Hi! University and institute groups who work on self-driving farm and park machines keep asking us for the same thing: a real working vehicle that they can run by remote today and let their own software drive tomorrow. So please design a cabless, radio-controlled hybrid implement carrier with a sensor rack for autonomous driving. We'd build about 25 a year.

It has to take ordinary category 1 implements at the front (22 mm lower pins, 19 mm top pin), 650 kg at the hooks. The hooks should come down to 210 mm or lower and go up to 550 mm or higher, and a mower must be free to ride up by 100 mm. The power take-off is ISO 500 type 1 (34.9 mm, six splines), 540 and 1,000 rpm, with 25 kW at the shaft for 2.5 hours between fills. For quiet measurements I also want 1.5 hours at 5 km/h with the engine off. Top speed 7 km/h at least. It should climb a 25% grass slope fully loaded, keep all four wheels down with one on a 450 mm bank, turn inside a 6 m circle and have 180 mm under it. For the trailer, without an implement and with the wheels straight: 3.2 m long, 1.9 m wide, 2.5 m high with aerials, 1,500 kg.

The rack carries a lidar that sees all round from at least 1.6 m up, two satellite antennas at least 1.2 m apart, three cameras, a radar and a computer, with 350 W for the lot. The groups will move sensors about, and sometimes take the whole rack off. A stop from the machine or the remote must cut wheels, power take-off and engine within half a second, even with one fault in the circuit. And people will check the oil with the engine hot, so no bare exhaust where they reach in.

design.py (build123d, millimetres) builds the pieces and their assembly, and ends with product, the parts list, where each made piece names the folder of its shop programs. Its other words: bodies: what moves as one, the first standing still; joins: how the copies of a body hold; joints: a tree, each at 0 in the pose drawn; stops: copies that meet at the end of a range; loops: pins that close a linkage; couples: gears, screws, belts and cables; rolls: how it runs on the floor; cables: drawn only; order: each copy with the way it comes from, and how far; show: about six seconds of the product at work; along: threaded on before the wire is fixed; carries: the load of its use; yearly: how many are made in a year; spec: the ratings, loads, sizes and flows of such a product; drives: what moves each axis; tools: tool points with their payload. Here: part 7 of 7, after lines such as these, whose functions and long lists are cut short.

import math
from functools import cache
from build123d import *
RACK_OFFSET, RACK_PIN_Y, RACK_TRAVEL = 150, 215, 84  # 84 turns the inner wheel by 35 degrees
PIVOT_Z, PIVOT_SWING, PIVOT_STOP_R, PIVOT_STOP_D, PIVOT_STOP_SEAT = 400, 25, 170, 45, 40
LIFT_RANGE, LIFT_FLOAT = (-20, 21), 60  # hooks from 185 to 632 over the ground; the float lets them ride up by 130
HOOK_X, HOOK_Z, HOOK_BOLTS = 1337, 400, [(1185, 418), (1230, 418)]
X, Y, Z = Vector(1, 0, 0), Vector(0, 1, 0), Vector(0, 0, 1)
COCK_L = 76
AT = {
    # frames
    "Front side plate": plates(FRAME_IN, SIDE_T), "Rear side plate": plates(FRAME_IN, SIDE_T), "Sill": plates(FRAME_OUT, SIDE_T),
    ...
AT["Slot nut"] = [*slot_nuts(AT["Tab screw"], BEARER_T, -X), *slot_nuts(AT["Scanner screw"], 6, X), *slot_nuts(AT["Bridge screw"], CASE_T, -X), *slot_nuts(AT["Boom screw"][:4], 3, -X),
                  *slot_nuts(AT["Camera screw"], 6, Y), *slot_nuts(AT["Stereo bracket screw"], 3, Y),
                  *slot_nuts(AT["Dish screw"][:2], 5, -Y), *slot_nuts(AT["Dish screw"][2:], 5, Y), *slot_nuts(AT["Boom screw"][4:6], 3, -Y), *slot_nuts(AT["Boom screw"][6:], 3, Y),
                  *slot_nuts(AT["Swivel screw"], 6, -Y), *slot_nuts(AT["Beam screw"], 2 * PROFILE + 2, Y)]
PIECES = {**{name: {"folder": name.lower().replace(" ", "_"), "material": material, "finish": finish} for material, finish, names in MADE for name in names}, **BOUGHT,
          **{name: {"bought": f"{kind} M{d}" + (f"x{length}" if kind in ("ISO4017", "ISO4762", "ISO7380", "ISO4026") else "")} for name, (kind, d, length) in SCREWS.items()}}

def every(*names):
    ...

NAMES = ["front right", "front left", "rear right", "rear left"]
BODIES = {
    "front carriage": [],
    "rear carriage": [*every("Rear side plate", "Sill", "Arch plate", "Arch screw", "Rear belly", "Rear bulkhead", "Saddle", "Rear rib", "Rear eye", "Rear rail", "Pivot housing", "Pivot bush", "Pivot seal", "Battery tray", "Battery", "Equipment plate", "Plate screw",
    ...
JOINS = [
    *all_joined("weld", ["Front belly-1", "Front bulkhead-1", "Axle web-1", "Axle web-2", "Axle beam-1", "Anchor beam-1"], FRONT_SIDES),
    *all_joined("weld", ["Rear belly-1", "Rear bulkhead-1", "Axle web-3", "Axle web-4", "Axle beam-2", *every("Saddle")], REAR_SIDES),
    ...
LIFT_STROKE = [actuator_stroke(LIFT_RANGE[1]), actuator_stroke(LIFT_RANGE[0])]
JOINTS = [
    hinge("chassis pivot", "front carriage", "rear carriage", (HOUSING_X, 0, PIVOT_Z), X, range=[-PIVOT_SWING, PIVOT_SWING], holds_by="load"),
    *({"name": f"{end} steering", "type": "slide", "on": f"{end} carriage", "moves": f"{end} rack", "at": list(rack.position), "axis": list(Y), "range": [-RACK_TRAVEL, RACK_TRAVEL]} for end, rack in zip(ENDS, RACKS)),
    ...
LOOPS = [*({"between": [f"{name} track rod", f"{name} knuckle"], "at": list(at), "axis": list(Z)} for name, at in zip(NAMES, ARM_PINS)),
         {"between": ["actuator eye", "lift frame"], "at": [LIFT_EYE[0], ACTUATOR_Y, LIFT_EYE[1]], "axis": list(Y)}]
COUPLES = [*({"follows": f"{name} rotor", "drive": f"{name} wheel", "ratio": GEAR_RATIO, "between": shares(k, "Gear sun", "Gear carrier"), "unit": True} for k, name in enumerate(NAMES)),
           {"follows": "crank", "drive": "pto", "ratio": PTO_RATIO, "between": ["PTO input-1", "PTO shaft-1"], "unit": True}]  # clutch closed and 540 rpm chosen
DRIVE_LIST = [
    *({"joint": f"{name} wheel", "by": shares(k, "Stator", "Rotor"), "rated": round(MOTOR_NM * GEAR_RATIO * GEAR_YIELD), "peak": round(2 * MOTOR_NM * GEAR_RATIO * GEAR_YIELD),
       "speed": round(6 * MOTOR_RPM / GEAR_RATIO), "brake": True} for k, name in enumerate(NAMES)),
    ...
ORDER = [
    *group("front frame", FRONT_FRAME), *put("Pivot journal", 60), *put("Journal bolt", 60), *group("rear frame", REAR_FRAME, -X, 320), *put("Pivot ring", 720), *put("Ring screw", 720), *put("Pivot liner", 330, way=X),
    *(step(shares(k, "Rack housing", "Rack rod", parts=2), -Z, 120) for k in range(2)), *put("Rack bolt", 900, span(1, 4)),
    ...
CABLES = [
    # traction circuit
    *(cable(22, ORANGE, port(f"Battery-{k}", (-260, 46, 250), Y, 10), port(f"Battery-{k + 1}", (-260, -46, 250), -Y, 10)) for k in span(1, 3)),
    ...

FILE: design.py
product = {
    "name": "Hybrid implement carrier with sensor rack", "yearly": 25, "pieces": PIECES, "bodies": BODIES, "joins": JOINS, "joints": JOINTS, "loops": LOOPS, "couples": COUPLES, "drives": DRIVE_LIST,
    "stops": [*({"joint": "chassis pivot", "at": way * PIVOT_SWING, "between": ["Rear bulkhead-1", "Stop pin-1"]} for way in (-1, 1)),
              {"joint": "top link", "at": 0, "between": ["Top link-1", "Link rest-1"]}],
    "rolls": {"along": list(X), "wheels": [[f"{name} wheel", f"Tyre-{k + 1}"] for k, name in enumerate(NAMES)]},
    "carries": [{"on": every("Hook"), "newtons": 6380}],
    "tools": [{"on": "Hook-1", "at": [HOOK_X, 0, HOOK_Z], "payload_kg": 650}], "cables": CABLES, "order": ORDER,
    "show": [{"move": {"lift": LIFT_STROKE[0], "lift float": 0, "lidar": 360}, "seconds": 1.2}, {"move": {"roll": 900, "lidar": 720, "fan": 720}, "seconds": 1.4},
             {"move": {"front steering": RACK_TRAVEL, "rear steering": -RACK_TRAVEL}, "seconds": 0.8}, {"move": {"front steering": -RACK_TRAVEL}, "seconds": 1},
             {"move": {"front steering": 0, "rear steering": 0, "lift": LIFT_STROKE[1], "lift float": 0}, "seconds": 1},
             {"move": {"roll": 1500, "lift": LIFT_STROKE[1], "lift float": LIFT_FLOAT / 2, "pto": 720, "lidar": 1080, "fan": 1440}, "seconds": 1.2}],
    "spec": {"grams": 1210000, "volts": 48,
             "flows": [{"of": "petrol", "bar": 0.05, "in": list((cap * Pos(0, 0, -25)).position), "out": list((cock * Pos(0, 0, COCK_L - 2)).position), "bore": 6} for cap, cock in zip(AT["Filler cap"], AT["Fuel cock"])]}}
